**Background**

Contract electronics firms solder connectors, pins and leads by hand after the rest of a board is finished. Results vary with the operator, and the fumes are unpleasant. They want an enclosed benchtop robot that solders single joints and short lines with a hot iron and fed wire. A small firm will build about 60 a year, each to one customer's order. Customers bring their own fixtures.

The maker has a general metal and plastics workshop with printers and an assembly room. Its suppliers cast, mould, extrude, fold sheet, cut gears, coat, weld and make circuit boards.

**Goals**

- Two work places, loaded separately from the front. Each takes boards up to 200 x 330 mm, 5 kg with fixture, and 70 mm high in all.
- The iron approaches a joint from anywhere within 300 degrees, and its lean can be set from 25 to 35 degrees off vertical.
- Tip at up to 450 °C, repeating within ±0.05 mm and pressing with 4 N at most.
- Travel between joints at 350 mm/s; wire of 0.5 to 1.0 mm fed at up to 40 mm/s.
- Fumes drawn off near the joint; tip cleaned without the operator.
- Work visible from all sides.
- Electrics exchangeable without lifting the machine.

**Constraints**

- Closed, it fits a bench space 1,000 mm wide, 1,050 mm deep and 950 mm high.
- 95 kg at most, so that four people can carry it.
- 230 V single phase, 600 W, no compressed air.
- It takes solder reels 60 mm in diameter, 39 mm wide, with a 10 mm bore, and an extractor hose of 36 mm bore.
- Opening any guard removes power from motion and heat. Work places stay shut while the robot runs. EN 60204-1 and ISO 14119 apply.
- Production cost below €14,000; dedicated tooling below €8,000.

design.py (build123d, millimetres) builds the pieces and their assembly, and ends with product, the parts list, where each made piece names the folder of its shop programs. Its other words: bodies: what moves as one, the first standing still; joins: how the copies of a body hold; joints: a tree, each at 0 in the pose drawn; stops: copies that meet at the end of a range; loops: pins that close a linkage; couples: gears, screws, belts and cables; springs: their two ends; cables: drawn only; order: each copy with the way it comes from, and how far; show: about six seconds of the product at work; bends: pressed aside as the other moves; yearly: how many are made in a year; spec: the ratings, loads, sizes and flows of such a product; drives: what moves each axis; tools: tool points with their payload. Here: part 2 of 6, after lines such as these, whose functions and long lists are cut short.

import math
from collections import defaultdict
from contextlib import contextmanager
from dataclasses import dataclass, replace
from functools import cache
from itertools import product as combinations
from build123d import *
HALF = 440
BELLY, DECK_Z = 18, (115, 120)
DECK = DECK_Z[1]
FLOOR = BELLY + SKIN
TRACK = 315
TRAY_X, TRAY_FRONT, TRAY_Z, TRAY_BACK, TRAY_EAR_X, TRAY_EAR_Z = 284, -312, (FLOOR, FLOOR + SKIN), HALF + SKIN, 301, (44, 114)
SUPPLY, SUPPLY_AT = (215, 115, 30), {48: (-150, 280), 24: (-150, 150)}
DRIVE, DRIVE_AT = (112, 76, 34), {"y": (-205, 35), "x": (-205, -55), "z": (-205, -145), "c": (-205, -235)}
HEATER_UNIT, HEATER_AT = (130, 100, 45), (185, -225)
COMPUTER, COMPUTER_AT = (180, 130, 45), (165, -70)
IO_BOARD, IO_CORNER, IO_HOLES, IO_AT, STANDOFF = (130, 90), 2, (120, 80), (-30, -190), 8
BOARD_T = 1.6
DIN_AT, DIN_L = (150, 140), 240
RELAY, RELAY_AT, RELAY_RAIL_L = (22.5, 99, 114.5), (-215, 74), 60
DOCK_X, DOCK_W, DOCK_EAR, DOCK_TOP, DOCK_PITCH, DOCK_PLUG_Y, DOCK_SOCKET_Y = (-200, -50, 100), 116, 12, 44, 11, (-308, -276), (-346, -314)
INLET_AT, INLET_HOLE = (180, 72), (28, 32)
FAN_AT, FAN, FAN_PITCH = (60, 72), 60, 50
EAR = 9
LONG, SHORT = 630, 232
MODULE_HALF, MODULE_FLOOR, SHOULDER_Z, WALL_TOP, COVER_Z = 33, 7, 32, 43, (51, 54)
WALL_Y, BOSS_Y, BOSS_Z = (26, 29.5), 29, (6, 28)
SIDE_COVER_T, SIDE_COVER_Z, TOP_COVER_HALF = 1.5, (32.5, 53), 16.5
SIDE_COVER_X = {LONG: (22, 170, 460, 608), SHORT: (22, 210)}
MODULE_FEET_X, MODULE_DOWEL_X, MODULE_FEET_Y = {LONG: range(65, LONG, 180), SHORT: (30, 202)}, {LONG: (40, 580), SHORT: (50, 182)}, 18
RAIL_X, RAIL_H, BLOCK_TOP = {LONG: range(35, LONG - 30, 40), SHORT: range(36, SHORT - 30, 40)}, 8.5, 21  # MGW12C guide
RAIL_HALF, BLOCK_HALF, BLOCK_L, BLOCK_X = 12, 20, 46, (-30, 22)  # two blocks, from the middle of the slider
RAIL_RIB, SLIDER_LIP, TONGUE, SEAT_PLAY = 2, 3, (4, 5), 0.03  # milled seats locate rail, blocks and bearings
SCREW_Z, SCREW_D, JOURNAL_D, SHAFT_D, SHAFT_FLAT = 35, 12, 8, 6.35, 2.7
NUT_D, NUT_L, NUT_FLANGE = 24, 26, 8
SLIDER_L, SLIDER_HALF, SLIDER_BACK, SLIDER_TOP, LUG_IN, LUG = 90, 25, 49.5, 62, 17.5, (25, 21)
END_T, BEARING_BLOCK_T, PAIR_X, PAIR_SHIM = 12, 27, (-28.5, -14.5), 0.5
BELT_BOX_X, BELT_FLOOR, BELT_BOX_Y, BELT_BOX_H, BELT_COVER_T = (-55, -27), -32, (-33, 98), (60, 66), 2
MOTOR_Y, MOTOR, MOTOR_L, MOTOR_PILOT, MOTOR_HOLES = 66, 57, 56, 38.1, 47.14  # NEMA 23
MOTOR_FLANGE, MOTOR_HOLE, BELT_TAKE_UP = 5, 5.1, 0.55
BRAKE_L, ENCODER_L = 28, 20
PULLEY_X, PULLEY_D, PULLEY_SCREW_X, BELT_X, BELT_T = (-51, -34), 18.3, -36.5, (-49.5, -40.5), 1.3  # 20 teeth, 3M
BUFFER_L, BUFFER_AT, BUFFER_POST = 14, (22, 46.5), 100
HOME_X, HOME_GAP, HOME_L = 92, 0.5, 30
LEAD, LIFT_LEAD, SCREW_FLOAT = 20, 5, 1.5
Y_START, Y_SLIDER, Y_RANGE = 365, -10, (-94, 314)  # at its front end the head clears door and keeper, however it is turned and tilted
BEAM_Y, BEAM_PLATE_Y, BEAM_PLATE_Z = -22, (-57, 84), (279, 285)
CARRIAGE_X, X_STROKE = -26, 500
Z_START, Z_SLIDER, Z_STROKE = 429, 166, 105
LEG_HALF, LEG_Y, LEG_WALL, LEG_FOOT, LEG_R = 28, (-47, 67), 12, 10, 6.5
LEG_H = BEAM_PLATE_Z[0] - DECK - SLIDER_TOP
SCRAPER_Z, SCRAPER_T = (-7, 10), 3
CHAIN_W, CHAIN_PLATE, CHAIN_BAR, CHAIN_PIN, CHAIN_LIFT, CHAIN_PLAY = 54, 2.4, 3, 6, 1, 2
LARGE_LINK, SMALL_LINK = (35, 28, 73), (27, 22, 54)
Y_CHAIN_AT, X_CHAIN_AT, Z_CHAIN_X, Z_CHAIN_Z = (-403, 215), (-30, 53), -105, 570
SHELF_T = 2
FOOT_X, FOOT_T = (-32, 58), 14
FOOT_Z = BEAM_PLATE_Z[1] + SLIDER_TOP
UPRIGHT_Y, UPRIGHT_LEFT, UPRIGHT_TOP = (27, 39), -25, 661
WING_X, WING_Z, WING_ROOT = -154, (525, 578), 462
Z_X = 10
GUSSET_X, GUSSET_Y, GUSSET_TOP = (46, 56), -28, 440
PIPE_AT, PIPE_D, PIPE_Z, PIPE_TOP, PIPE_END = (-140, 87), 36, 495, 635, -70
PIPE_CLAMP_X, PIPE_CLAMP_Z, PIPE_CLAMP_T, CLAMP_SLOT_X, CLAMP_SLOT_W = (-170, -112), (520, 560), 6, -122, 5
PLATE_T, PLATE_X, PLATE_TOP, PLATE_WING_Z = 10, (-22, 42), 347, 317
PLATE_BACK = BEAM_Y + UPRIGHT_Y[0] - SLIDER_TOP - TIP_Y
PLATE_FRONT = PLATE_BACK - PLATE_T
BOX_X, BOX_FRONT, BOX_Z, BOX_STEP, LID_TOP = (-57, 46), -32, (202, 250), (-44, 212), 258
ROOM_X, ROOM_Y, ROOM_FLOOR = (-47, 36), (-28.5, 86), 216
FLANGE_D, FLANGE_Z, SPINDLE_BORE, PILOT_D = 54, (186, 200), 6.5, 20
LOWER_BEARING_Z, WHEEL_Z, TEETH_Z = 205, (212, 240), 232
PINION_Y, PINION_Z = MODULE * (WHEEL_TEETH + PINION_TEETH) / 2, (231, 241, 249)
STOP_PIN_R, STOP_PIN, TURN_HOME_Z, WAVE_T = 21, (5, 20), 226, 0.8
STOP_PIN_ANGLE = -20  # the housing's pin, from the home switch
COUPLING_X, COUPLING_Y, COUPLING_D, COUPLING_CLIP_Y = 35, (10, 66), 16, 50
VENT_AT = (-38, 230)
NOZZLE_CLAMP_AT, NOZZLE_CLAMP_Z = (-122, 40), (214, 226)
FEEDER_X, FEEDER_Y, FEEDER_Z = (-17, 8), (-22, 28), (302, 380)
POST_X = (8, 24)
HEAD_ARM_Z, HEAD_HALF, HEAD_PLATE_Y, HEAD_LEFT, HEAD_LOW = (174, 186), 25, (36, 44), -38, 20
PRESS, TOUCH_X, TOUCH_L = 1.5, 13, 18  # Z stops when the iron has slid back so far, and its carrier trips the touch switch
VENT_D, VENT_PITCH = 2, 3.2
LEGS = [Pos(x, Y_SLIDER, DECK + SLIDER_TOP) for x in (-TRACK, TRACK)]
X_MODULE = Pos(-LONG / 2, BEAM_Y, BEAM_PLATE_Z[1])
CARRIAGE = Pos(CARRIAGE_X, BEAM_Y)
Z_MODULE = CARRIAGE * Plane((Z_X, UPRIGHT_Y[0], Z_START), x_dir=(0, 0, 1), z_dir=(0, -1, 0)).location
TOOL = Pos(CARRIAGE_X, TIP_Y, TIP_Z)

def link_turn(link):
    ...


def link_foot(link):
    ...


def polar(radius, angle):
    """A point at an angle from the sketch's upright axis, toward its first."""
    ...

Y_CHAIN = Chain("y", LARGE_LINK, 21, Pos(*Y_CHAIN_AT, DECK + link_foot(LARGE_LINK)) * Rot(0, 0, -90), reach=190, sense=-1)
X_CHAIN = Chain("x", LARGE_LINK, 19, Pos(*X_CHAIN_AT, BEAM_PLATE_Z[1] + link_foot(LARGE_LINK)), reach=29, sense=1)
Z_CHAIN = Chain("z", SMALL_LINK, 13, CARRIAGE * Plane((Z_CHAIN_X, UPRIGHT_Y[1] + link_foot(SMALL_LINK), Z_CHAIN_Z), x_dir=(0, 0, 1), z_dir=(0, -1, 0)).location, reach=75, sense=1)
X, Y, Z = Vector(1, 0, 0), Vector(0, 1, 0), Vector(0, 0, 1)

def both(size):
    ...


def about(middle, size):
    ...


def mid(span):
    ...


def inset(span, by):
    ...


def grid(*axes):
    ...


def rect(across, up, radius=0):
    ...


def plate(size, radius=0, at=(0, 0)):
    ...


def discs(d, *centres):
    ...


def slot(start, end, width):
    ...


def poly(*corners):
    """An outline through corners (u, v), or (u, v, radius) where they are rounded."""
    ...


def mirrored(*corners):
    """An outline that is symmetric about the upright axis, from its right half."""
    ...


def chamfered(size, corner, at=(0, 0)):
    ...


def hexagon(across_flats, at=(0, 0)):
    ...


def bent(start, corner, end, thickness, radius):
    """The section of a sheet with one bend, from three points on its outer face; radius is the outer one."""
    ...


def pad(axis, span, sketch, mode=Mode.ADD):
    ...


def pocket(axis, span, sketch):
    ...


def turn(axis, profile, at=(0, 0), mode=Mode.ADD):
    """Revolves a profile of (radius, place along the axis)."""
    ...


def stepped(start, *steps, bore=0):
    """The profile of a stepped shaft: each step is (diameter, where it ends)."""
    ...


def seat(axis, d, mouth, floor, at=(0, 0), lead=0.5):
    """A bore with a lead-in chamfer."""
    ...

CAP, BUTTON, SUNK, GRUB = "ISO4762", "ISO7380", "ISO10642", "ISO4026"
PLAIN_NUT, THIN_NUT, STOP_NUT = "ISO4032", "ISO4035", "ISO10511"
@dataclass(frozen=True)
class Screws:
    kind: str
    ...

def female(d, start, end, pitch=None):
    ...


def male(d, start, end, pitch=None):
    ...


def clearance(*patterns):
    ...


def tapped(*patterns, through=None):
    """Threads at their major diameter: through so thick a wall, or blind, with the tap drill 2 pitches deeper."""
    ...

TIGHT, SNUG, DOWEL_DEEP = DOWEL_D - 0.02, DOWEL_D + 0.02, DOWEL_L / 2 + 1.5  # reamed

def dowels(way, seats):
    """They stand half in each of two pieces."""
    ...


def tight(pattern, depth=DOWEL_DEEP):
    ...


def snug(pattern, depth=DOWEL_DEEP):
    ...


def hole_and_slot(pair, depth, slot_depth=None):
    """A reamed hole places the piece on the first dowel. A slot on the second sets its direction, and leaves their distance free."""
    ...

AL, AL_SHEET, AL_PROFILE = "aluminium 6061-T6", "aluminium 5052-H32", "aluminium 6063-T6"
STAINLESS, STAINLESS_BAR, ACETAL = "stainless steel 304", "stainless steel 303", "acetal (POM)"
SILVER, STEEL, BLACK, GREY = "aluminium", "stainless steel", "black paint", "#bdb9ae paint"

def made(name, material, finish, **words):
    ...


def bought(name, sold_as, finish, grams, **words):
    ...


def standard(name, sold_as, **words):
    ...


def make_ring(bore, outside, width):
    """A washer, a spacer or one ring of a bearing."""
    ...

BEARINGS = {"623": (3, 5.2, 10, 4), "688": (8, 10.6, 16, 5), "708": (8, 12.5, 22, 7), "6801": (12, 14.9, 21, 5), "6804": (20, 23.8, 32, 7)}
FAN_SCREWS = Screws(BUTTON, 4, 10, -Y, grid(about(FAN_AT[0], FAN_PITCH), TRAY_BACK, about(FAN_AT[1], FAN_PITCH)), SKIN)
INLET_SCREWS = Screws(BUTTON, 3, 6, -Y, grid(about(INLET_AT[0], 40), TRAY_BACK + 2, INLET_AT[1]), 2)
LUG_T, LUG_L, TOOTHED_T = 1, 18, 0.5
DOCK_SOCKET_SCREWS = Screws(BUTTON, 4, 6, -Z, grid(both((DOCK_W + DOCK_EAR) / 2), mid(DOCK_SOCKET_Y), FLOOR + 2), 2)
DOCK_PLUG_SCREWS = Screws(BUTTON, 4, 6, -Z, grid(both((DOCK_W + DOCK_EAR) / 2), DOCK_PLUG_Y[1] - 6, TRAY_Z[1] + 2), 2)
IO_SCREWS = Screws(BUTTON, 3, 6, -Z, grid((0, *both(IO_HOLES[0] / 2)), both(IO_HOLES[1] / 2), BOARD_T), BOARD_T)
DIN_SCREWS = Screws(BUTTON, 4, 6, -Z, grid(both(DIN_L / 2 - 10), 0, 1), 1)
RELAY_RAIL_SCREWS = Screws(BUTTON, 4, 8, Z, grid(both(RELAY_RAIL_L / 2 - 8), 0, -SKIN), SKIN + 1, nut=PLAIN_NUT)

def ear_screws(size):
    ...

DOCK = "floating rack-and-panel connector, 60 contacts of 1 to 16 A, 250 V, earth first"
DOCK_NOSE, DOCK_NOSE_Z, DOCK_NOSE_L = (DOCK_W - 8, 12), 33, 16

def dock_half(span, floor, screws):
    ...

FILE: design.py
@bought("Dock plug", f"{DOCK}, plug", "grey plastic", 110, material="PA6")
def make_dock_plug():
    with BuildPart() as part:
        dock_half(DOCK_PLUG_Y, TRAY_Z[1], DOCK_PLUG_SCREWS)
        pad("y", (DOCK_PLUG_Y[0] - DOCK_NOSE_L, DOCK_PLUG_Y[0]), plate(DOCK_NOSE, 3, (0, DOCK_NOSE_Z)))
        chamfer(part.faces().sort_by(Axis.Y)[0].edges(), 2)
    return part.part


@bought("Dock socket", f"{DOCK}, socket", "grey plastic", 110, material="PA6")
def make_dock_socket():
    with BuildPart() as part:
        dock_half(DOCK_SOCKET_Y, FLOOR, DOCK_SOCKET_SCREWS)
        pocket("y", (DOCK_PLUG_Y[0] - DOCK_NOSE_L, DOCK_SOCKET_Y[1]), plate([size + 0.4 for size in DOCK_NOSE], 3, (0, DOCK_NOSE_Z)))  # the plug's floating insert bottoms in it
    return part.part


TERMINAL_H = 10


def cased_unit(size, fins):
    """A case with two ears, fins on its lid, and a terminal block at its +x end."""
    long, wide, high = size
    with BuildPart() as part:
        pad("z", (0, 2), plate((long + 2 * EAR, wide), 2))
        pad("z", (2, high), plate((long, wide), 2))
        pocket("z", (high - 4, high), Sketch() + [plate((long - 50, 4), at=(-14, 8 * (k - (fins - 1) / 2))) for k in range(fins)])
        pad("z", (high, high + TERMINAL_H), plate((12, wide - 8), at=(long / 2 - 8, 0)))
        clearance(ear_screws(size))
    return part.part


@bought("Drive supply", "power supply 100-240 V to 48 V 350 W", SILVER, 760)
def make_drive_supply():
    return cased_unit(SUPPLY, 9)


@bought("Control supply", "power supply 100-240 V to 24 V 320 W", SILVER, 760)
def make_control_supply():
    return cased_unit(SUPPLY, 9)


@bought("Stepper drive", "closed-loop stepper drive 48 V 5 A, with a separate 24 V input for logic, encoder, switch and brake", BLACK, 270)
def make_stepper_drive():
    return cased_unit(DRIVE, 7)


@bought("Heater controller", "soldering station module 24 V 150 W with sensor input and over-temperature cut-out", "dark grey paint", 520)
def make_heater_controller():
    return cased_unit(HEATER_UNIT, 8)


@bought("Computer", "fanless industrial PC 24 V 25 W with five-axis motion card", BLACK, 1100)
def make_computer():
    return cased_unit(COMPUTER, 13)


@made("IO board", "FR4", "green plastic")
def make_io_board():
    with BuildPart() as part:
        pad("z", (0, BOARD_T), plate(IO_BOARD, IO_CORNER) - discs(3.2, *[s[:2] for s in IO_SCREWS.seats]))
    return part.part


DIN_HALF, DIN_H = 17.5, 7.5  # EN 60715 rail, 35 x 7.5


def din_rail(length, screws):
    with BuildPart() as part:
        pad("x", both(length / 2), mirrored((13.5, 0), (13.5, DIN_H - 1), (DIN_HALF, DIN_H - 1), (DIN_HALF, DIN_H), (12.5, DIN_H), (12.5, 1)))
        clearance(screws)
    return part.part


@bought("DIN rail", f"DIN rail 35 x 7.5, {DIN_L} long", "zinc steel", 80, material="steel")
def make_din_rail():
    return din_rail(DIN_L, DIN_SCREWS)


@bought("Relay rail", f"DIN rail 35 x 7.5, {RELAY_RAIL_L} long", "zinc steel", 20, material="steel")
def make_relay_rail():
    return din_rail(RELAY_RAIL_L, RELAY_RAIL_SCREWS)


RAIL_UNIT, RAIL_SHOULDER = (88, 57), 22


def rail_unit(width, high=RAIL_UNIT[0], deep=RAIL_UNIT[1]):
    """Its two sprung hooks snap under the rail's flanges; the terminals are on its shoulders."""
    front = DIN_H + deep
    with BuildPart() as part:
        pad("x", both(width / 2), mirrored((high / 2, DIN_H), (high / 2, front - RAIL_SHOULDER), (24, front - RAIL_SHOULDER), (24, front, 2)))
        for way in (-1, 1):
            pad("x", both(5), poly(*[(way * (DIN_HALF + u), v) for u, v in ((0.05, DIN_H), (0.05, DIN_H - 1.05), (-0.6, DIN_H - 1.05), (0.2, 3), (1.3, 3), (1.3, DIN_H))]))
            pocket("x", both(width / 2), Sketch() + [rect((way * (DIN_HALF + u), way * (DIN_HALF + u + 1.2)), (DIN_H, DIN_H + 12)) for u in (-1.15, 1.3)])
    return part.part


@bought("Safety relay", "two-channel safety relay 24 V with feedback loop, 22.5 x 99 x 114.5", "#f2c818 plastic", 190, material="PA6")
def make_safety_relay():
    return rail_unit(*RELAY)


@bought("Contactor", "miniature contactor, coil 24 V 2 W, four poles 20 A and a mirror contact", "light grey plastic", 230, material="PA6")
def make_contactor():
    return rail_unit(45)


@bought("Inrush limiter", "inrush current limiter 48 V 10 A", "dark grey plastic", 60, material="PA6")
def make_inrush_limiter():
    return rail_unit(18)


@bought("Terminals", "terminal block with fuses, 24 V and 48 V, 20 A", "grey plastic", 150, material="PA6")
def make_terminals():
    return rail_unit(62)


@bought("Earth block", "earth terminal block with eight clamps of 2.5 mm2", "#7fb53a plastic", 70, material="PA6")
def make_earth_block():
    return rail_unit(32)


@bought("Mains inlet", "IEC C14 inlet 250 V 10 A with fuse and filter", "black plastic", 60)
def make_mains_inlet():
    with BuildPart() as part:
        pad("y", (TRAY_BACK, TRAY_BACK + 2), plate((50, 36), 5, INLET_AT))
        pad("y", (HALF - 50, TRAY_BACK), plate([size - 0.6 for size in INLET_HOLE], 2, INLET_AT))
        pocket("y", (TRAY_BACK - 14, TRAY_BACK + 2), Pos(*INLET_AT) * (mirrored((12.2, -4), (12.2, 7), (7.5, 12)) - [plate((2, 4), at=at) for at in ((-7, 2), (7, 2), (0, 6))]))  # IEC 60320 C14
        clearance(INLET_SCREWS)
    return part.part


@bought("Fan", "fan 60 x 25, 24 V 2 W", "black plastic", 60, threads=FAN_SCREWS.threads(12))
def make_fan():
    span = HALF - 25, HALF
    with BuildPart() as part:
        pad("y", span, plate((FAN, FAN), 4, FAN_AT) - discs(FAN - 3, FAN_AT))
        pad("y", inset(span, 3), Pos(*FAN_AT) * (discs(26) + [Rot(0, 0, 60 * k) * plate((FAN - 2, 2)) for k in range(3)]))
        tapped(FAN_SCREWS, through=12)
    return part.part


@bought("Earth lug", "ring terminal M4 for one earth wire", "tin", 1)
def make_earth_lug():
    with BuildPart() as part:
        pad("z", (0, LUG_T), discs(10) + rect((-LUG_L, 0), both(3)) - discs(4.3))
        pad("x", (-LUG_L, -LUG_L / 2), rect(both(3), (0, 5), 0.9))
    return part.part


@bought("Toothed washer", "toothed lock washer DIN 6797 A4.3", STEEL, 0.1)
def make_toothed_washer():
    with BuildPart() as part:
        pad("z", (0, TOOTHED_T), discs(8) - discs(4.3) - discs(1.4, *[polar(4, 45 * k) for k in range(8)]))
    return part.part


# ======================================================================================================================
# Linear modules. X, Y and Z share their section, slider and drive; the right Y module only guides.
# ======================================================================================================================

AXIS_AT, MOTOR_AT = (0, SCREW_Z), (MOTOR_Y, SCREW_Z)
MOTOR_FACE = BELT_BOX_X[1]
ON_SCREW, ON_MOTOR = Pos(0, *AXIS_AT), Pos(MOTOR_FACE, *MOTOR_AT)
RAIL_SCREWS = {n: Screws(CAP, 4, 10, -Z, grid(RAIL_X[n], 0, MODULE_FLOOR + 4), 4, sunk=4.5) for n in (LONG, SHORT)}
COVER_FACE = WALL_Y[1] + SIDE_COVER_T
SIDE_COVER_SCREWS = {(n, side): Screws(BUTTON, 3, 5, Y * -side, grid(SIDE_COVER_X[n], side * COVER_FACE, mid((SHOULDER_Z, WALL_TOP))), SIDE_COVER_T) for n in (LONG, SHORT) for side in (-1, 1)}
END_SCREWS = Screws(CAP, 3, 16, -X, grid(END_T - 3.5, both(BOSS_Y), BOSS_Z), END_T - 3.5, sunk=3.5)
BEARING_BLOCK_SCREWS = Screws(CAP, 3, 30, X, grid(-22.5, both(BOSS_Y), BOSS_Z), 22.5, sunk=4.5)
TOP_COVER_SCREWS = Screws(BUTTON, 3, 8, -Z, grid(END_T / 2, both(10), COVER_Z[1]), COVER_Z[1] - COVER_Z[0])
BUFFER_STUD = Screws(GRUB, 3, 6, X, ((0, *BUFFER_AT),), 0)
BLOCKS = [Pos(x, 0) for x in BLOCK_X]
BLOCK_SCREWS = Screws(CAP, 3, 10, -Z, grid(both(7.5), both(14), BLOCK_TOP + 6.6), 6.6, sunk=SLIDER_BACK - BLOCK_TOP - 6.6)
NUT_SCREWS = Screws(CAP, 4, 16, -X, grid(SLIDER_L / 2 + NUT_FLANGE, both(13.9), about(SCREW_Z, 16)), NUT_FLANGE)
LUG_SCREWS = Screws(CAP, 4, 20, -Z, grid(both(LUG[0]), both(LUG[1]), SLIDER_TOP + LEG_FOOT), LEG_FOOT)
LUG_DOWELS = dowels(-Z, grid(0, both(LUG[1]), SLIDER_TOP))
MODULE_DOWELS = {n: dowels(-Z, grid(MODULE_DOWEL_X[n], MODULE_FEET_Y, 0)) for n in (LONG, SHORT)}
BELT_BOX_SCREWS = Screws(CAP, 4, 12, X, grid(BELT_FLOOR, both(16), about(SCREW_Z, 22)), MOTOR_FACE - BELT_FLOOR)
MOTOR_SCREWS = Screws(CAP, 4, 12, -X, grid(MOTOR_FACE + MOTOR_FLANGE, about(MOTOR_Y, MOTOR_HOLES), about(SCREW_Z, MOTOR_HOLES)), MOTOR_FLANGE)
BELT_COVER_SCREWS = Screws(BUTTON, 3, 8, X, grid(BELT_BOX_X[0] - BELT_COVER_T, (50, BELT_BOX_Y[1] - 6), (5, BELT_BOX_H[1] - 5)), BELT_COVER_T)  # where a key reaches them on Z too
PULLEY_SCREW = Screws(GRUB, 3, 4, -Z, ((PULLEY_SCREW_X, 0, SHAFT_FLAT + 4),), 0)  # on the flat
PULLEY_SIDE_SCREW = Screws(GRUB, 3, 4, -Y, ((PULLEY_SCREW_X, (SHAFT_D - 0.02) / 2 + 4, 0),), 0)
ENCODER_SCREWS = Screws(CAP, 3, 20, -X, grid(15, both(16), 0), 15, sunk=5)
BRAKE_SCREWS = Screws(CAP, 3, 30, -X, grid(BRAKE_L - 4, both(23), 0), BRAKE_L - 4, sunk=4)
ON_END, SCREW_TAIL = Pos(END_T, *AXIS_AT), END_T + BRAKE_L - 5  # the brake's place on the end block, and how far the Z screw reaches into it
HALF_TURN = Rot(0, 0, 180)


def module_feet(length, grip, screw):
    return Screws(BUTTON, 4, screw, -Z, grid(MODULE_FEET_X[length], both(MODULE_FEET_Y), MODULE_FLOOR), grip)


Y_FEET = module_feet(LONG, MODULE_FLOOR + DECK - DECK_Z[0], 18)
X_FEET = module_feet(LONG, MODULE_FLOOR, 12)
Z_FEET = module_feet(SHORT, MODULE_FLOOR, 16)


def module_section(stock=0):
    """The extrusion has stock on its underside and in the rail's seat, which are milled."""
    outer = mirrored((MODULE_HALF, -stock), (MODULE_HALF, 17), (MODULE_HALF - 0.8, 18), (MODULE_HALF, 19), (MODULE_HALF, SHOULDER_Z), (WALL_Y[1], SHOULDER_Z), (WALL_Y[1], WALL_TOP))
    flank, back, top = RAIL_HALF + SEAT_PLAY / 2 - stock, RAIL_HALF + RAIL_RIB, MODULE_FLOOR + RAIL_RIB
    room = mirrored((flank, MODULE_FLOOR + stock), (flank, top), (back, top), (back, MODULE_FLOOR),
                    (WALL_Y[0] - 1, MODULE_FLOOR, 1), (WALL_Y[0] - 1, 10), (WALL_Y[1], 13, 1), (WALL_Y[1], 20.5, 1), (WALL_Y[0], 23.5), (WALL_Y[0], WALL_TOP))
    return outer - room


def module_body(length):
    with BuildPart() as part:
        pad("x", (0, length), module_section())
        clearance(module_feet(length, MODULE_FLOOR, 12))
        hole_and_slot(MODULE_DOWELS[length], MODULE_FLOOR)
        tapped(RAIL_SCREWS[length], through=MODULE_FLOOR)
        tapped(SIDE_COVER_SCREWS[length, -1], SIDE_COVER_SCREWS[length, 1], through=WALL_Y[1] - WALL_Y[0])
        tapped(END_SCREWS.placed(Pos(length, 0)), END_SCREWS.placed(HALF_TURN))
        pocket("y", (WALL_Y[0], MODULE_HALF), discs(5, (HOME_X, BOSS_Z[1])))  # M5 x 0.5 for the home switch
    return part.part


@made("Long body", AL_PROFILE, SILVER)
def make_long_body():
    return module_body(LONG)


@made("Short body", AL_PROFILE, SILVER)
def make_short_body():
    return module_body(SHORT)


def side_cover(length):
    with BuildPart() as part:
        pad("y", (WALL_Y[1], COVER_FACE), rect(inset((0, length), 0.3), SIDE_COVER_Z))
        clearance(SIDE_COVER_SCREWS[length, 1])
    return part.part


@made("Long side cover", AL_SHEET, SILVER)
def make_long_side_cover():
    return side_cover(LONG)


@made("Short side cover", AL_SHEET, SILVER)
def make_short_side_cover():
    return side_cover(SHORT)


def top_cover(length):
    with BuildPart() as part:
        pad("z", COVER_Z, rect((-END_T, length + END_T), both(TOP_COVER_HALF), 1))
        clearance(TOP_COVER_SCREWS.placed(Pos(length, 0), HALF_TURN))
    return part.part


@made("Long top cover", AL_SHEET, SILVER)
def make_long_top_cover():
    return top_cover(LONG)


@made("Short top cover", AL_SHEET, SILVER)
def make_short_top_cover():
    return top_cover(SHORT)


def end_outline():
    return mirrored((MODULE_HALF, 0), (MODULE_HALF, SHOULDER_Z + 4), (WALL_Y[1] - 1, SHOULDER_Z + 9, 9), (WALL_Y[1] - 1, COVER_Z[0], 2))


def tongue():
    """It lies in the rail's seat, and so sets the screw in line with the rail."""
    return rect(both(RAIL_HALF), (MODULE_FLOOR, MODULE_FLOOR + TONGUE[1]), 0.5)


END_SEAT = BEARINGS["688"][2] - 0.01  # N7: the outer ring is pressed in, and the screw floats in the inner one


def end_block(tail=False):
    with BuildPart() as part:
        pad("x", (0, END_T), end_outline())
        pad("x", (-TONGUE[0], 0), tongue())
        seat("x", END_SEAT, 0, BEARINGS["688"][3], AXIS_AT)
        pocket("x", (0, END_T - 4), discs(12, AXIS_AT))  # the journal floats in the bearing
        clearance(END_SCREWS)
        tapped(TOP_COVER_SCREWS, BUFFER_STUD)
        if tail:
            pocket("x", (0, END_T), discs(JOURNAL_D + 1, AXIS_AT))
            tapped(BRAKE_SCREWS.placed(ON_END))
    return part.part


@made("End block", AL, SILVER)
def make_end_block():
    return end_block()


@made("Lift end block", AL, SILVER)
def make_lift_end_block():
    """The Z screw's tail passes through it to the brake."""
    return end_block(tail=True)


@made("Bearing block", AL, SILVER)
def make_bearing_block():
    with BuildPart() as part:
        pad("x", (-BEARING_BLOCK_T, 0), end_outline())
        pad("x", (0, TONGUE[0]), tongue())
        seat("x", BEARINGS["708"][2], -BEARING_BLOCK_T, PAIR_X[1], AXIS_AT)
        pocket("x", (PAIR_X[1], 0), discs(18, AXIS_AT))
        clearance(BEARING_BLOCK_SCREWS)
        tapped(BELT_BOX_SCREWS, TOP_COVER_SCREWS.placed(HALF_TURN), BUFFER_STUD.placed(HALF_TURN))
    return part.part


def belt_box_outline():
    (near, far), (low, high) = BELT_BOX_Y, BELT_BOX_H
    return poly((near, 0, 2), (far, 0, 2), (far, high, 2), (MODULE_HALF + 4, high, 2), (MODULE_HALF - 2, low, 7), (near, low, 2))


@made("Belt housing", AL, SILVER)
def make_belt_housing():
    """Its floor holds the outer rings of the bearing pair, which stand proud of their block and centre it. The motor slides on its screws to tighten the belt."""
    with BuildPart() as part:
        pad("x", BELT_BOX_X, belt_box_outline())
        pocket("x", (BELT_BOX_X[0], BELT_FLOOR), rect((-22, MOTOR_Y), about(SCREW_Z, 34), 5.5))
        pocket("x", BELT_BOX_X, discs(MOTOR_PILOT + 2 * BELT_TAKE_UP, MOTOR_AT))
        seat("x", BEARINGS["708"][2], MOTOR_FACE, PAIR_X[0] - PAIR_SHIM, AXIS_AT, lead=0.3)
        pocket("x", (BELT_FLOOR, PAIR_X[0]), discs(18, AXIS_AT))
        clearance(BELT_BOX_SCREWS)
        tapped(BELT_COVER_SCREWS, MOTOR_SCREWS)
        pocket("z", (SCREW_Z, BELT_BOX_H[1]), discs(4.2, (PULLEY_SCREW_X, 0), (PULLEY_SCREW_X, MOTOR_Y)))  # a key reaches the pulleys' set screws
    return part.part


@made("Belt cover", AL_SHEET, SILVER)
def make_belt_cover():
    with BuildPart() as part:
        pad("x", (BELT_BOX_X[0] - BELT_COVER_T, BELT_BOX_X[0]), belt_box_outline())
        clearance(BELT_COVER_SCREWS)
    return part.part


@made("Slider", AL, SILVER)
def make_slider():
    """Its two lugs rise on each side of the top cover, and its lips hold both blocks in line."""
    ends = both(SLIDER_L / 2)
    with BuildPart() as part:
        pad("z", (BLOCK_TOP - SLIDER_LIP, SLIDER_TOP), rect(ends, both(SLIDER_HALF), 1))
        pocket("x", ends, rect(both(BLOCK_HALF + SEAT_PLAY / 2), (BLOCK_TOP - SLIDER_LIP, BLOCK_TOP)))
        pocket("x", ends, rect(both(LUG_IN), (SLIDER_BACK, SLIDER_TOP)))
        seat("x", NUT_D, ends[1], ends[1] - NUT_L - 0.5, AXIS_AT)
        pocket("x", ends, discs(SCREW_D + 2, AXIS_AT))
        clearance(BLOCK_SCREWS.placed(*BLOCKS))
        tapped(NUT_SCREWS, replace(LUG_SCREWS, length=20.5))
        tight(LUG_DOWELS)
    return part.part


def rail_section(half, low, height, play=0):
    """A profile rail with a ball groove in each flank."""
    groove, r = low + 0.68 * height, 0.14 * height
    return mirrored((half + play, low), (half + play, groove - r), (half + play - r, groove), (half + play, groove + r), (half + play, low + height + play))


def guide_rail(length):
    with BuildPart() as part:
        pad("x", inset((0, length), 5), rail_section(RAIL_HALF, MODULE_FLOOR, RAIL_H))
        clearance(RAIL_SCREWS[length])
    return part.part


GUIDE = "linear guide MGW12C, rail and two preloaded blocks with wipers"


@bought("Long rail", GUIDE, STEEL, 870)
def make_long_rail():
    return guide_rail(LONG)


@bought("Short rail", GUIDE, STEEL, 310)
def make_short_rail():
    return guide_rail(SHORT)


@bought("Guide block", GUIDE, STEEL, 71, threads=BLOCK_SCREWS.threads(3.6))
def make_guide_block():
    with BuildPart() as part:
        pad("x", both(15.5), rect(both(BLOCK_HALF), (MODULE_FLOOR + 3.4, BLOCK_TOP)))
        pad("x", both(BLOCK_L / 2), rect(both(BLOCK_HALF - 0.5), (MODULE_FLOOR + 3.4, BLOCK_TOP - 0.5)))
        pocket("x", both(BLOCK_L / 2), rail_section(RAIL_HALF, MODULE_FLOOR, RAIL_H, play=0.02))
        tapped(BLOCK_SCREWS, through=5)
    return part.part


def ball_screw(length, tail=0):
    with BuildPart() as part:
        turn("x", stepped(PULLEY_X[0], (SHAFT_D - 0.02, PULLEY_X[1]), (JOURNAL_D, PAIR_X[1]), (SCREW_D, length - SCREW_FLOAT - 2), (10, length - SCREW_FLOAT), (JOURNAL_D, length + 5),
                          *[(SHAFT_D - 0.02, length + tail)] * (tail > 0)))
        chamfer(part.edges().filter_by(GeomType.CIRCLE).sort_by(Axis.X)[-1], 0.4)
        pocket("x", PULLEY_X, rect(both(4), (SHAFT_FLAT, 4)))
    return part.part


def ball_nut():
    face = SLIDER_L / 2
    with BuildPart() as part:
        turn("x", stepped(face - NUT_L, (NUT_D - 0.04, face), (40, face + NUT_FLANGE), bore=SCREW_D + 0.06), AXIS_AT)
        pad("x", (0, SLIDER_L), rect(both(20), about(SCREW_Z, 26)), Mode.INTERSECT)
        clearance(NUT_SCREWS)
    return part.part


SCREW_THREAD = [male(JOURNAL_D, X * PULLEY_X[1], X * (PAIR_X[0] + 1.5), 1)]
FAST, FINE = (f"ball screw 12 x {lead} with flanged nut, ends machined" for lead in (LEAD, LIFT_LEAD))


@bought("Long ball screw", FAST, STEEL, 560, threads=SCREW_THREAD)
def make_long_ball_screw():
    return ball_screw(LONG)


@bought("Short ball screw", FINE, STEEL, 232, threads=SCREW_THREAD)
def make_short_ball_screw():
    return ball_screw(SHORT, SCREW_TAIL)


@bought("Ball nut", FAST, STEEL, 110)
def make_ball_nut():
    return ball_nut()


@bought("Lift ball nut", FINE, STEEL, 110)
def make_lift_ball_nut():
    return ball_nut()


@bought("Bearing shim", "shim ring DIN 988 16x22x0.5", STEEL, 0.7)
def make_bearing_shim():
    """Picked in steps of 0.05, so that the belt housing just nips the outer rings."""
    return make_ring(16, BEARINGS["708"][2] - 0.1, PAIR_SHIM)


@bought("Lock nut", "self-locking bearing nut M8x1", STEEL, 4, threads=[female(JOURNAL_D, X * (PAIR_X[0] - 5), X * PAIR_X[0], 1)])
def make_lock_nut():
    with BuildPart() as part:
        pad("x", (PAIR_X[0] - 5, PAIR_X[0] - 1), hexagon(12))
        pad("x", (PAIR_X[0] - 1, PAIR_X[0]), discs(11.5))
        pocket("x", (PAIR_X[0] - 5, PAIR_X[0]), discs(JOURNAL_D))
    return part.part


PULLEY_TEETH_X, PULLEY_FLANGE = inset(BELT_X, -0.5), 23
PULLEY_THREADS = [female(3, X * PULLEY_SCREW_X + way * 7, X * PULLEY_SCREW_X + way * SHAFT_D / 2) for way in (Y, Z)]


def pulley(rim):
    near, far = PULLEY_TEETH_X
    with BuildPart() as part:
        turn("x", stepped(PULLEY_X[0], (PULLEY_D, far + 1), (14, PULLEY_X[1]), bore=SHAFT_D))
        pocket("x", (PULLEY_X[0], far + 1), discs(1.8, *[polar(PULLEY_D / 2 - 0.2, 18 * k + 9) for k in range(20)]))
        for span in ((PULLEY_X[0], near), (far, far + 1)) if rim else ():
            pad("x", span, discs(rim) - discs(SHAFT_D))
        for axis in "yz":
            pocket(axis, (0, 7), discs(3, (PULLEY_SCREW_X, 0)))
    return part.part


@bought("Pulley", "timing pulley 3M, 20 teeth, bore 6.35, two flanges", SILVER, 12, threads=PULLEY_THREADS)
def make_pulley():
    return pulley(PULLEY_FLANGE)


@bought("Motor pulley", "timing pulley 3M, 20 teeth, bore 6.35, without flanges", SILVER, 10, threads=PULLEY_THREADS)
def make_motor_pulley():
    """The belt slides onto it from the end."""
    return pulley(None)


@bought("Belt", "timing belt 192-3M-9", "black rubber", 4, material="rubber")
def make_belt():
    with BuildPart() as part:
        pad("x", BELT_X, slot(AXIS_AT, MOTOR_AT, PULLEY_D + 2 * BELT_T) - slot(AXIS_AT, MOTOR_AT, PULLEY_D))
    return part.part


def relieved(size):
    """A square with its corners hollowed for the motor's screws."""
    return plate((size, size)) - [plate((16, 16), 4.2, at) for at in grid(*[both(MOTOR_HOLES / 2 + 3.8)] * 2)]


def stator():
    """NEMA 23, from the mounting face; the keyed socket is on +y."""
    with BuildPart() as part:
        pad("x", (0, MOTOR_FLANGE), plate((MOTOR, MOTOR), 4) - discs(MOTOR_HOLE, *grid(*[both(MOTOR_HOLES / 2)] * 2)))
        pad("x", (MOTOR_FLANGE, MOTOR_L - 10), relieved(MOTOR - 0.8))
        pad("x", (MOTOR_L - 10, MOTOR_L), relieved(MOTOR))
        pad("x", (-1.6, 0), discs(MOTOR_PILOT - 0.05))
        pad("y", (MOTOR / 2 - 1, MOTOR / 2 + 8), plate((18, 26), 2, (MOTOR_L - 12, 0)))
        turn("x", stepped(-1.6, (SHAFT_D + 0.05, 10), (35.4, MOTOR_L - 10), (SHAFT_D + 0.05, MOTOR_L)), mode=Mode.SUBTRACT)
        tapped(ENCODER_SCREWS.placed(Pos(MOTOR_L, 0)), through=7.5)
    return part.part


def rotor(tail):
    end = PULLEY_X[0] - MOTOR_FACE
    with BuildPart() as part:
        turn("x", stepped(end, (SHAFT_D - 0.02, 10.05), (35, MOTOR_L - 10.05), (SHAFT_D - 0.02, MOTOR_L + tail)))
        pocket("x", (end, -5), rect(both(4), (SHAFT_FLAT, 4)))
    return part.part


STEPPER = "stepper motor NEMA 23, 48 V 2.8 A, 1.1 N m, double shaft"
STATOR_THREADS = ENCODER_SCREWS.placed(Pos(MOTOR_L, 0)).threads(7.5)


@bought("Motor stator", STEPPER, "#b9bcbc paint", 480, threads=STATOR_THREADS)
def make_motor_stator():
    return stator()


@bought("Motor rotor", STEPPER, STEEL, 220)
def make_motor_rotor():
    return rotor(ENCODER_L - 6)


@bought("Brake", "spring-applied brake 24 V 5 W, 1 N m", "#b9bcbc paint", 260)
def make_brake():
    """It holds the Z screw itself, so that the slide stays up if the belt breaks."""
    with BuildPart() as part:
        pad("x", (0, BRAKE_L), relieved(MOTOR - 1))
        turn("x", stepped(0, (SHAFT_D + 0.6, BRAKE_L - 3)), mode=Mode.SUBTRACT)
        clearance(BRAKE_SCREWS)
    return part.part


@bought("Encoder", "optical encoder 1000 lines 5 V", "#b9bcbc plastic", 40)
def make_encoder():
    with BuildPart() as part:
        pad("x", (0, ENCODER_L), chamfered(MOTOR - 3, 13))
        chamfer(part.faces().sort_by(Axis.X)[-1].edges(), 1.5)
        pocket("x", (0, ENCODER_L - 4), discs(SHAFT_D + 0.6))
        clearance(ENCODER_SCREWS)
    return part.part


@bought("Buffer", "polyurethane buffer 8 x 14 with M3 stud", "black rubber", 2, threads=[male(3, (0, 0, 0), X * 6)])
def make_buffer():
    with BuildPart() as part:
        turn("x", [(0, -BUFFER_L), (3, -BUFFER_L), (4, 2 - BUFFER_L), (4, 0), (1.5, 0), (1.5, 6), (0, 6)])
    return part.part


@bought("Buffer post", f"hexagon spacer M3 x {BUFFER_POST}, male and female", "zinc steel", 13, threads=[male(3, (0, 0, 0), X * 6), female(3, X * -BUFFER_POST, X * (8 - BUFFER_POST))])
def make_buffer_post():
    """It stops the bridge before the head meets the door."""
    with BuildPart() as part:
        pad("x", (-BUFFER_POST, 0), hexagon(5.5))
        pad("x", (0, 6), discs(3))
        pocket("x", (-BUFFER_POST, 8 - BUFFER_POST), discs(3))
    return part.part


def proximity_switch(length):
    with BuildPart() as part:
        turn("z", stepped(0, (5, length - 3), (4, length)))
    return part.part


@bought("Home switch", "inductive proximity switch M5, 24 V, 1 mm on all metals", STEEL, 3, threads=[male(5, (0, 0, 0), Z * (HOME_L - 3), 0.5)])
def make_home_switch():
    return proximity_switch(HOME_L)


@bought("Touch switch", "short inductive proximity switch M5, 24 V, 1 mm on all metals", STEEL, 2, threads=[male(5, (0, 0, 0), Z * (TOUCH_L - 3), 0.5)])
def make_touch_switch():
    return proximity_switch(TOUCH_L)


standard("Switch nut", "ISO4035 M5x0.5")

# ======================================================================================================================
# Bridge, carriage and cable chains
# ======================================================================================================================

Y_SLIDER_AT = Y_START - Y_SLIDER
X_SLIDER_AT = LONG / 2 + CARRIAGE_X
LEG_SCREWS, LEG_DOWELS = (pattern.placed(Rot(0, 0, -90) * Pos(0, 0, -SLIDER_TOP)) for pattern in (LUG_SCREWS, LUG_DOWELS))
BEAM_DOWELS = dowels(-Z, grid(0, inset(LEG_Y, LEG_WALL / 2), LEG_H))
SCRAPER_SCREWS = Screws(BUTTON, 3, 8, Y, grid(both(LEG_HALF - 7), LEG_Y[0] - SCRAPER_T, SCRAPER_Z[1] - 5), SCRAPER_T)
BEAM_SCREWS = Screws(SUNK, 4, 16, -Z, grid(both(18), inset(LEG_Y, LEG_WALL / 2), LEG_H + 6), 6)

SHELF_SCREWS = Screws(CAP, 4, 10, X, grid(-LEG_HALF - SHELF_T, LEG_Y[1] - LEG_WALL / 2, (52, 70)), SHELF_T)
FOOT_SCREWS = replace(LUG_SCREWS, sunk=FOOT_T - LEG_FOOT).placed(Pos(0, 0, BEAM_PLATE_Z[1]))
UPRIGHT_T = UPRIGHT_Y[1] - UPRIGHT_Y[0]
UPRIGHT_SCREWS = Screws(CAP, 5, 25, -Y, grid((-12, 12, 38), UPRIGHT_Y[1], FOOT_Z + FOOT_T / 2), UPRIGHT_T)
UPRIGHT_DOWELS = dowels(-Y, grid((-18.5, 50), UPRIGHT_Y[0], FOOT_Z + FOOT_T / 2))
GUSSET_BACK_SCREWS = Screws(CAP, 4, 20, -Y, grid(mid(GUSSET_X), UPRIGHT_Y[1], (GUSSET_TOP - 55, GUSSET_TOP - 10)), UPRIGHT_T)
GUSSET_FOOT_SCREWS = Screws(CAP, 4, 16, Z, grid(mid(GUSSET_X), (GUSSET_Y + 8, 5), FOOT_Z + 5), FOOT_T - 5, sunk=5)
HANGER_Z = BEAM_PLATE_Z[1] + 2 * LARGE_LINK[2]
HANGER_SCREWS = Screws(CAP, 4, 10, -Y, grid((0, 24), UPRIGHT_Y[1] + SHELF_T, HANGER_Z - 22), SHELF_T)
PIPE_CLAMP_SCREWS = Screws(CAP, 4, 14, Y, grid(WING_X + 7, UPRIGHT_Y[0] - PIPE_CLAMP_T, (mid(PIPE_CLAMP_Z), *inset(PIPE_CLAMP_Z, 10))), PIPE_CLAMP_T)
PIPE_SCREWS = Screws(GRUB, 4, 12, X, grid(PIPE_AT[0] - PIPE_D / 2 - 12, PIPE_AT[1], inset(PIPE_CLAMP_Z, 9)), 0)


def foot_screws(link, side, length):
    """Two screws in the foot of an end link; side is 1 where the foot lies toward the middle of the loop."""
    return Screws(BUTTON, 4, length, Z * side, grid(link[0] / 2, both(12), side * (link_foot(link) - CHAIN_BAR)), CHAIN_BAR)


def chain_screws(chain, side, lengths, on_shelf=False):
    fixed, *_, moving = chain.places()
    last = foot_screws(chain.link, 1, lengths[1]).placed(moving)
    return foot_screws(chain.link, side, lengths[0]).placed(fixed), replace(last, grip=CHAIN_BAR + SHELF_T, nut=STOP_NUT) if on_shelf else last


Y_CHAIN_SCREWS, X_CHAIN_SCREWS = (chain_screws(chain, -1, (8, 12), on_shelf=True) for chain in (Y_CHAIN, X_CHAIN))
Z_CHAIN_SCREWS = chain_screws(Z_CHAIN, 1, (10, 10))


@made("Leg", AL, SILVER)
def make_leg():
    with BuildPart() as part:
        pad("x", both(LEG_HALF), rect(LEG_Y, (0, LEG_H), 1))
        pocket("x", both(LEG_HALF), rect(inset(LEG_Y, LEG_WALL), (LEG_FOOT, LEG_H - LEG_WALL), LEG_R))
        clearance(replace(LEG_SCREWS, sunk=LEG_H - LEG_FOOT))  # the screws drop through the top
        tapped(BEAM_SCREWS, SHELF_SCREWS, SCRAPER_SCREWS)
        snug(LEG_DOWELS, LEG_FOOT)
        tight(BEAM_DOWELS)
    return part.part


@made("Scraper", AL_SHEET, SILVER)
def make_scraper():
    """On the front of a leg, it sweeps clippings off the module's cover."""
    with BuildPart() as part:
        pad("y", (LEG_Y[0] - SCRAPER_T, LEG_Y[0]), rect(both(LEG_HALF), SCRAPER_Z, 2))
        clearance(SCRAPER_SCREWS)
    return part.part


@made("Beam plate", AL, SILVER)
def make_beam_plate():
    """It ties the legs, and carries the X module and, behind that, the X chain."""
    t = BEAM_PLATE_Z[1] - BEAM_PLATE_Z[0]
    with BuildPart() as part:
        pad("z", BEAM_PLATE_Z, rect(both(TRACK + LEG_HALF), BEAM_PLATE_Y, 2))
        clearance(BEAM_SCREWS.placed(*LEGS))
        tapped(X_FEET.placed(X_MODULE), X_CHAIN_SCREWS[0], through=t)
        for leg in LEGS:
            hole_and_slot(BEAM_DOWELS.placed(leg), t)
        tight(MODULE_DOWELS[LONG].placed(X_MODULE), t)
    return part.part


@made("Chain shelf", STAINLESS, STEEL)
def make_chain_shelf():
    top = 2 * LARGE_LINK[2] - SLIDER_TOP
    reach = Y_CHAIN_AT[0] - CHAIN_W / 2 + TRACK
    with BuildPart() as part:
        pad("y", (20, 80), bent((reach, top), (-LEG_HALF, top), (-LEG_HALF, 42), SHELF_T, 2 * SHELF_T))
        clearance(SHELF_SCREWS, Y_CHAIN_SCREWS[1].seen_from(LEGS[0]))
    return part.part


@made("Carriage foot", AL, SILVER)
def make_carriage_foot():
    with BuildPart() as part:
        pad("z", (FOOT_Z, FOOT_Z + FOOT_T), rect(FOOT_X, (-MODULE_HALF, UPRIGHT_Y[0]), 2))
        clearance(FOOT_SCREWS, GUSSET_FOOT_SCREWS)
        tapped(UPRIGHT_SCREWS)
        snug(LUG_DOWELS.placed(Pos(0, 0, BEAM_PLATE_Z[1])), FOOT_T)
        tight(UPRIGHT_DOWELS)
    return part.part


@made("Gusset", AL, SILVER)
def make_gusset():
    low, back = FOOT_Z + FOOT_T, UPRIGHT_Y[0]
    with BuildPart() as part:
        pad("x", GUSSET_X, poly((GUSSET_Y, low), (back, low), (back, GUSSET_TOP), (back - 14, GUSSET_TOP, 3), (GUSSET_Y, low + 14, 3)))
        tapped(GUSSET_FOOT_SCREWS, GUSSET_BACK_SCREWS)
    return part.part


@made("Upright", AL, SILVER)
def make_upright():
    """The Z module's back. Its wing carries the Z chain and the fume pipe."""
    knee = Z_CHAIN_X - CHAIN_W / 2
    with BuildPart() as part:
        pad("y", UPRIGHT_Y, poly((UPRIGHT_LEFT, FOOT_Z, 2), (FOOT_X[1], FOOT_Z, 2), (FOOT_X[1], GUSSET_TOP, 6), (Z_X + MODULE_HALF, GUSSET_TOP + 30, 6), (Z_X + MODULE_HALF, UPRIGHT_TOP, 2),
                                 (UPRIGHT_LEFT, UPRIGHT_TOP, 2), (UPRIGHT_LEFT, WING_Z[1], 6), (knee, WING_Z[1], 3), (knee, PIPE_CLAMP_Z[1], 3), (WING_X, PIPE_CLAMP_Z[1], 3), (WING_X, WING_Z[0], 3),
                                 (knee, WING_Z[0], 6), (UPRIGHT_LEFT, WING_ROOT, 6)))
        pocket("y", UPRIGHT_Y, poly((UPRIGHT_LEFT - 6, WING_ROOT + 22, 7), (UPRIGHT_LEFT - 6, WING_Z[0] + 16, 7), (knee + 4, WING_Z[0] + 16, 7)))
        clearance(UPRIGHT_SCREWS, GUSSET_BACK_SCREWS)
        tapped(Z_FEET.placed(Z_MODULE).seen_from(CARRIAGE), HANGER_SCREWS, PIPE_CLAMP_SCREWS, Z_CHAIN_SCREWS[0].seen_from(CARRIAGE), through=UPRIGHT_T)
        hole_and_slot(UPRIGHT_DOWELS, UPRIGHT_T, DOWEL_DEEP)
        tight(MODULE_DOWELS[SHORT].placed(Z_MODULE).seen_from(CARRIAGE), UPRIGHT_T)
    return part.part


@made("Chain hanger", STAINLESS, STEEL)
def make_chain_hanger():
    back = X_CHAIN_AT[1] + CHAIN_W / 2 - BEAM_Y
    with BuildPart() as part:
        pad("x", (-8, 34), bent((back, HANGER_Z), (UPRIGHT_Y[1], HANGER_Z), (UPRIGHT_Y[1], HANGER_Z - 32), SHELF_T, 2 * SHELF_T))
        clearance(HANGER_SCREWS, X_CHAIN_SCREWS[1].seen_from(CARRIAGE))
    return part.part


CLAMP_SLOT = grid(CLAMP_SLOT_X, inset(PIPE_CLAMP_Z, 8))


@made("Pipe clamp", AL, "dark grey paint")
def make_pipe_clamp():
    """Its tongue lies on the front of the wing."""
    x, y = PIPE_AT
    (left, right), r, neck, front = PIPE_CLAMP_X, PIPE_D / 2 + 4, WING_X - 7, UPRIGHT_Y[0] - PIPE_CLAMP_T
    with BuildPart() as part:
        pad("z", PIPE_CLAMP_Z, poly((left, front, 3), (right, front, 1), (right, UPRIGHT_Y[0], 1), (neck, UPRIGHT_Y[0], 6.5), (neck, y - r, 9), (x + r, y - r, 12), (x + r, y + r, 12), (left, y + r, 3)))
        seat("z", PIPE_D + 0.2, PIPE_CLAMP_Z[0], PIPE_CLAMP_Z[1], PIPE_AT)
        pocket("y", (front, UPRIGHT_Y[0]), slot(*CLAMP_SLOT, CLAMP_SLOT_W))
        clearance(PIPE_CLAMP_SCREWS)
        tapped(PIPE_SCREWS, through=14)
    return part.part


@bought("Fume pipe", "extraction elbow pipe 36 with hose cuffs", "#59626e plastic", 110, material="PVC")
def make_fume_pipe():
    x, y = PIPE_AT
    with BuildPart() as part:
        with BuildLine() as path:
            FilletPolyline((x, y, PIPE_TOP), (x, y, PIPE_Z), (PIPE_END, y, PIPE_Z), radius=22)
        sweep(Plane((x, y, PIPE_TOP)) * (discs(PIPE_D) - discs(PIPE_D - 4)), path.line)
    return part.part


def chain_link(link, foot=0):
    """Eyes at x = 0 and pins a pitch further. It bends toward +z until the side plates meet. An end link has a foot in place of its two bars, to which the cables are tied."""
    pitch, edge, side = link[0], link[1] / 2, CHAIN_W / 2
    straight, curled = (edge * math.tan(math.radians(angle / 2)) for angle in (CHAIN_PLAY, link_turn(link) + CHAIN_PLAY))
    knuckle, bar, inside = edge - 5, about(pitch / 2, 7), side - CHAIN_PLATE - 0.2
    outer = poly((0, 0), (straight, -edge), (pitch - straight, -edge), (pitch, 0), (pitch - curled, edge), (curled, edge)) + discs(2 * knuckle)
    with BuildPart() as part:
        for way in (-1, 1):
            pad("y", (way * side, way * (side - CHAIN_PLATE)), outer - discs(CHAIN_PIN + 0.2) - discs(2 * knuckle + 0.4, (pitch, 0)))
            pad("y", (way * inside, way * (inside - CHAIN_PLATE)), rect((bar[0], pitch), both(edge - CHAIN_BAR)) + discs(2 * (edge - CHAIN_BAR), (pitch, 0)))
            pad("y", (way * side, way * (inside - CHAIN_PLATE)), rect(bar, both(edge)))
            pad("y", (way * side, way * inside), discs(CHAIN_PIN, (pitch, 0)))
            if not foot:
                pad("y", both(inside), rect(bar, (way * edge, way * (edge - CHAIN_BAR))))
        if foot:
            pad("y", both(inside), rect(inset((0, pitch), 7), (foot * link_foot(link), foot * (link_foot(link) - CHAIN_BAR))))
            clearance(foot_screws(link, foot, 6))
    return part.part


LARGE_CHAIN, SMALL_CHAIN = (f"cable chain {height} x {CHAIN_W}, pitch {pitch}, R{radius}" for pitch, height, radius in (LARGE_LINK, SMALL_LINK))
CHAIN_GREY = "#34383c plastic"


@bought("Chain link", LARGE_CHAIN, CHAIN_GREY, 11, material="PA6")
def make_chain_link():
    return chain_link(LARGE_LINK)


@bought("Fixed end link", LARGE_CHAIN, CHAIN_GREY, 12, material="PA6")
def make_fixed_end_link():
    return chain_link(LARGE_LINK, foot=-1)


@bought("Moving end link", LARGE_CHAIN, CHAIN_GREY, 12, material="PA6")
def make_moving_end_link():
    return chain_link(LARGE_LINK, foot=1)


@bought("Small chain link", SMALL_CHAIN, "black plastic", 7, material="PA6")
def make_small_chain_link():
    return chain_link(SMALL_LINK)


@bought("Small end link", SMALL_CHAIN, "black plastic", 7, material="PA6")
def make_small_end_link():
    return chain_link(SMALL_LINK, foot=1)

# ======================================================================================================================
# Slide and rotary unit
# ======================================================================================================================

ON_Z_SLIDER = TOOL.inverse() * Z_MODULE * Pos(Z_SLIDER, 0)
PLATE_SCREWS = Screws(CAP, 4, 16, -Z, grid(both(LUG[0]), both(LUG[1]), SLIDER_TOP + PLATE_T - 4.5), PLATE_T - 4.5, sunk=4.5).placed(ON_Z_SLIDER)
BOX_SCREWS = Screws(CAP, 4, 14, -Y, grid(about(Z_X, 44), PLATE_BACK - 4.5, (BOX_STEP[1] + 4, BOX_Z[1] - 8)), PLATE_T - 4.5, sunk=4.5)
BOX_DOWELS = dowels(-Y, grid(about(Z_X, 44), PLATE_FRONT, mid((BOX_STEP[1] + 4, BOX_Z[1] - 8))))
LID_DOWELS = dowels(-Z, ((BOX_X[0] + 5, BOX_FRONT + 16, BOX_Z[1]), (BOX_X[1] - 5, ROOM_Y[1] - 20, BOX_Z[1])))
LID_SCREWS = Screws(CAP, 3, 12, -Z, grid(inset(BOX_X, 5), (BOX_FRONT + 6, ROOM_Y[1] - 10), LID_TOP - 3.5), LID_TOP - 3.5 - BOX_Z[1], sunk=3.5)
GEARMOTOR_SCREWS = Screws(CAP, 3, 10, Z, grid(both(9.9), about(PINION_Y, 19.8), BOX_Z[1] + 3.5), LID_TOP - 3.5 - BOX_Z[1], sunk=3.5)
POST_SCREWS = Screws(CAP, 4, 12, Z, grid(mid(POST_X), (FEEDER_Y[0] + 7, FEEDER_Y[1] - 8), BOX_Z[1] + 4.5), LID_TOP - 4.5 - BOX_Z[1], sunk=4.5)
PINION_SCREWS = [Screws(GRUB, 4, 5, -way, (way * (shaft + 5) + Z * mid(PINION_Z[1:]),), 0) for way, shaft in ((X, 2.5), (Y, 3))]  # the first is on the flat
CLIP_T, CLIP_TAB, LOOP_D = 1, 6, 6
COUPLING_CLIP = Pos(COUPLING_X, COUPLING_CLIP_Y, LID_TOP)
ARM_SCREWS = Screws(CAP, 4, 20, Z, grid(both(13), both(13), HEAD_ARM_Z[0]), HEAD_ARM_Z[1] - HEAD_ARM_Z[0])
ARM_DOWEL = dowels(Z, ((0, 19, FLANGE_Z[0]),))
CLAMP_ARM_SCREWS = Screws(CAP, 4, 14, X, grid(BOX_X[0] - 7, about(NOZZLE_CLAMP_AT[1], 60), mid(NOZZLE_CLAMP_Z)), 7)
HOSE_SCREW = Screws(GRUB, 4, 6, X, ((NOZZLE_CLAMP_AT[0] - PIPE_D / 2 - 6, NOZZLE_CLAMP_AT[1], mid(NOZZLE_CLAMP_Z)),), 0)
DOWEL_HOLE, STOP_PIN_HOLE = 2.98, STOP_PIN[0] - 0.03
# One pin in the housing, and one opposite in the wheel. That one covers the home switch over the last 13 degrees before the stop at -166, and nowhere else
STOP_PINS = [(*polar(radius, 90 - STOP_PIN_ANGLE), top - STOP_PIN[1]) for radius, top in ((STOP_PIN_R, ROOM_FLOOR + 8), (-STOP_PIN_R, WHEEL_Z[1]))]
standard("Rest pin", "ISO2338 3x12")
bought("Stop pin", "hardened dowel pin ISO 8734 5 m6 x 20", STEEL, 3, material="tool steel O1")
standard("Spindle nut", "ISO4035 M16x1")


@made("Slide plate", AL, SILVER)
def make_slide_plate():
    """Its wing carries the moving end of the Z chain."""
    wing = Z_CHAIN_X - CHAIN_W / 2
    with BuildPart() as part:
        pad("y", (PLATE_FRONT, PLATE_BACK), poly((PLATE_X[0], BOX_STEP[1] - 4, 2), (PLATE_X[1], BOX_STEP[1] - 4, 2), (PLATE_X[1], PLATE_TOP, 2), (wing, PLATE_TOP, 2), (wing, PLATE_WING_Z, 2), (PLATE_X[0], PLATE_WING_Z, 8)))
        clearance(PLATE_SCREWS, BOX_SCREWS)
        tapped(Z_CHAIN_SCREWS[1].seen_from(TOOL), through=PLATE_T)
        snug(LUG_DOWELS.placed(ON_Z_SLIDER), PLATE_T)
        snug(BOX_DOWELS, PLATE_T)
    return part.part


def box_outline():
    return rect(BOX_X, (BOX_FRONT, PLATE_FRONT), 2)


@made("Rotary housing", AL, SILVER)
def make_rotary_housing():
    with BuildPart() as part:
        pad("z", (BOX_STEP[1], BOX_Z[1]), box_outline())
        pad("z", (BOX_Z[0], BOX_STEP[1]), rect((BOX_STEP[0], BOX_X[1]), (BOX_FRONT, PLATE_FRONT), 2))
        pocket("z", (ROOM_FLOOR, BOX_Z[1]), rect(ROOM_X, ROOM_Y, 8))
        seat("z", BEARINGS["6804"][2], ROOM_FLOOR, LOWER_BEARING_Z)
        pocket("z", (BOX_Z[0], LOWER_BEARING_Z), discs(29))
        pocket("z", (BOX_Z[0], ROOM_FLOOR), discs(STOP_PIN_HOLE, STOP_PINS[0][:2]))
        pocket("x", (ROOM_X[1], BOX_X[1]), discs(5, (0, TURN_HOME_Z)))  # M5 x 0.5 for the home switch
        pocket("y", (BOX_FRONT, ROOM_Y[0] + 8), discs(VENT_D, VENT_AT))
        tapped(BOX_SCREWS, LID_SCREWS)
        tight(BOX_DOWELS)
        tight(LID_DOWELS)
        tapped(CLAMP_ARM_SCREWS, through=ROOM_X[0] - BOX_X[0])
    return part.part


GEARMOTOR_PILOT = 18


@made("Rotary lid", AL, SILVER)
def make_rotary_lid():
    """Two dowels set its bearing seat over the housing's."""
    with BuildPart() as part:
        pad("z", (BOX_Z[1], LID_TOP), box_outline())
        seat("z", BEARINGS["6801"][2], BOX_Z[1], BOX_Z[1] + BEARINGS["6801"][3] + WAVE_T)
        pocket("z", (BOX_Z[1], LID_TOP), discs(17.5))
        seat("z", GEARMOTOR_PILOT, LID_TOP, BOX_Z[1], (0, PINION_Y), lead=0.3)
        clearance(LID_SCREWS, GEARMOTOR_SCREWS, POST_SCREWS)
        tapped(clip_screw(COUPLING_D).placed(COUPLING_CLIP), through=LID_TOP - BOX_Z[1])
        snug(LID_DOWELS, LID_TOP - BOX_Z[1])
    return part.part


@bought("Wave washer", "bearing preload washer for 21 mm, 30 N", "blackened steel", 0.2)
def make_wave_washer():
    return make_ring(17.5, 20.8, WAVE_T)


def clip_screw(d):
    return Screws(BUTTON, 3, 6, -Z, ((-d / 2 - CLIP_TAB, 0, CLIP_T),), CLIP_T)


def clip(d):
    """It holds what runs along y, over the origin."""
    middle = 0, d / 2 + CLIP_T
    with BuildPart() as part:
        pad("y", both(4.5), discs(d + 2 * CLIP_T, middle) + rect((-d / 2 - CLIP_TAB - 4, 0), (0, CLIP_T)) - discs(d - 0.04, middle))
        clearance(clip_screw(d))
    return part.part


@bought("Cable clip", f"P-clip {LOOP_D} mm", "black plastic", 0.5, material="PA6")
def make_cable_clip():
    return clip(LOOP_D)


@bought("Coupling clip", f"P-clip {COUPLING_D} mm", "black plastic", 1.2, material="PA6")
def make_coupling_clip():
    return clip(COUPLING_D)


COUPLING_Z = LID_TOP + CLIP_T + COUPLING_D / 2
TOUCH_PLUG_AT = COUPLING_X, COUPLING_Z + COUPLING_D / 2 + 4


@bought("Iron coupling", "keyed Y coupling with plugs: five poles 8 A for the iron, three poles for its touch switch", "black plastic", 45)
def make_iron_coupling():
    front, rear = COUPLING_Y
    with BuildPart() as part:
        turn("y", stepped(front, (10, front + 8), (COUPLING_D - 2, front + 18), (COUPLING_D + 1, front + 28), (COUPLING_D, rear - 8), (10, rear)), (COUPLING_X, COUPLING_Z))
        turn("y", stepped(front + 4, (6, front + 12), (9, front + 32)), TOUCH_PLUG_AT)
    return part.part


RELIEF = 14.5, 2
SPINDLE_LOW, SPINDLE_NECK, SPINDLE_THREAD, SPINDLE_TOP = FLANGE_Z[0] - 3, WHEEL_Z[1] - RELIEF[1], 16, BOX_Z[1] + 6
SPINDLE_STEPS = [(PILOT_D - 0.03, FLANGE_Z[0]), (FLANGE_D, FLANGE_Z[1]), (23, LOWER_BEARING_Z), (20, SPINDLE_NECK), (SPINDLE_THREAD, BOX_Z[1] - 1), (14, BOX_Z[1]), (12, SPINDLE_TOP)]
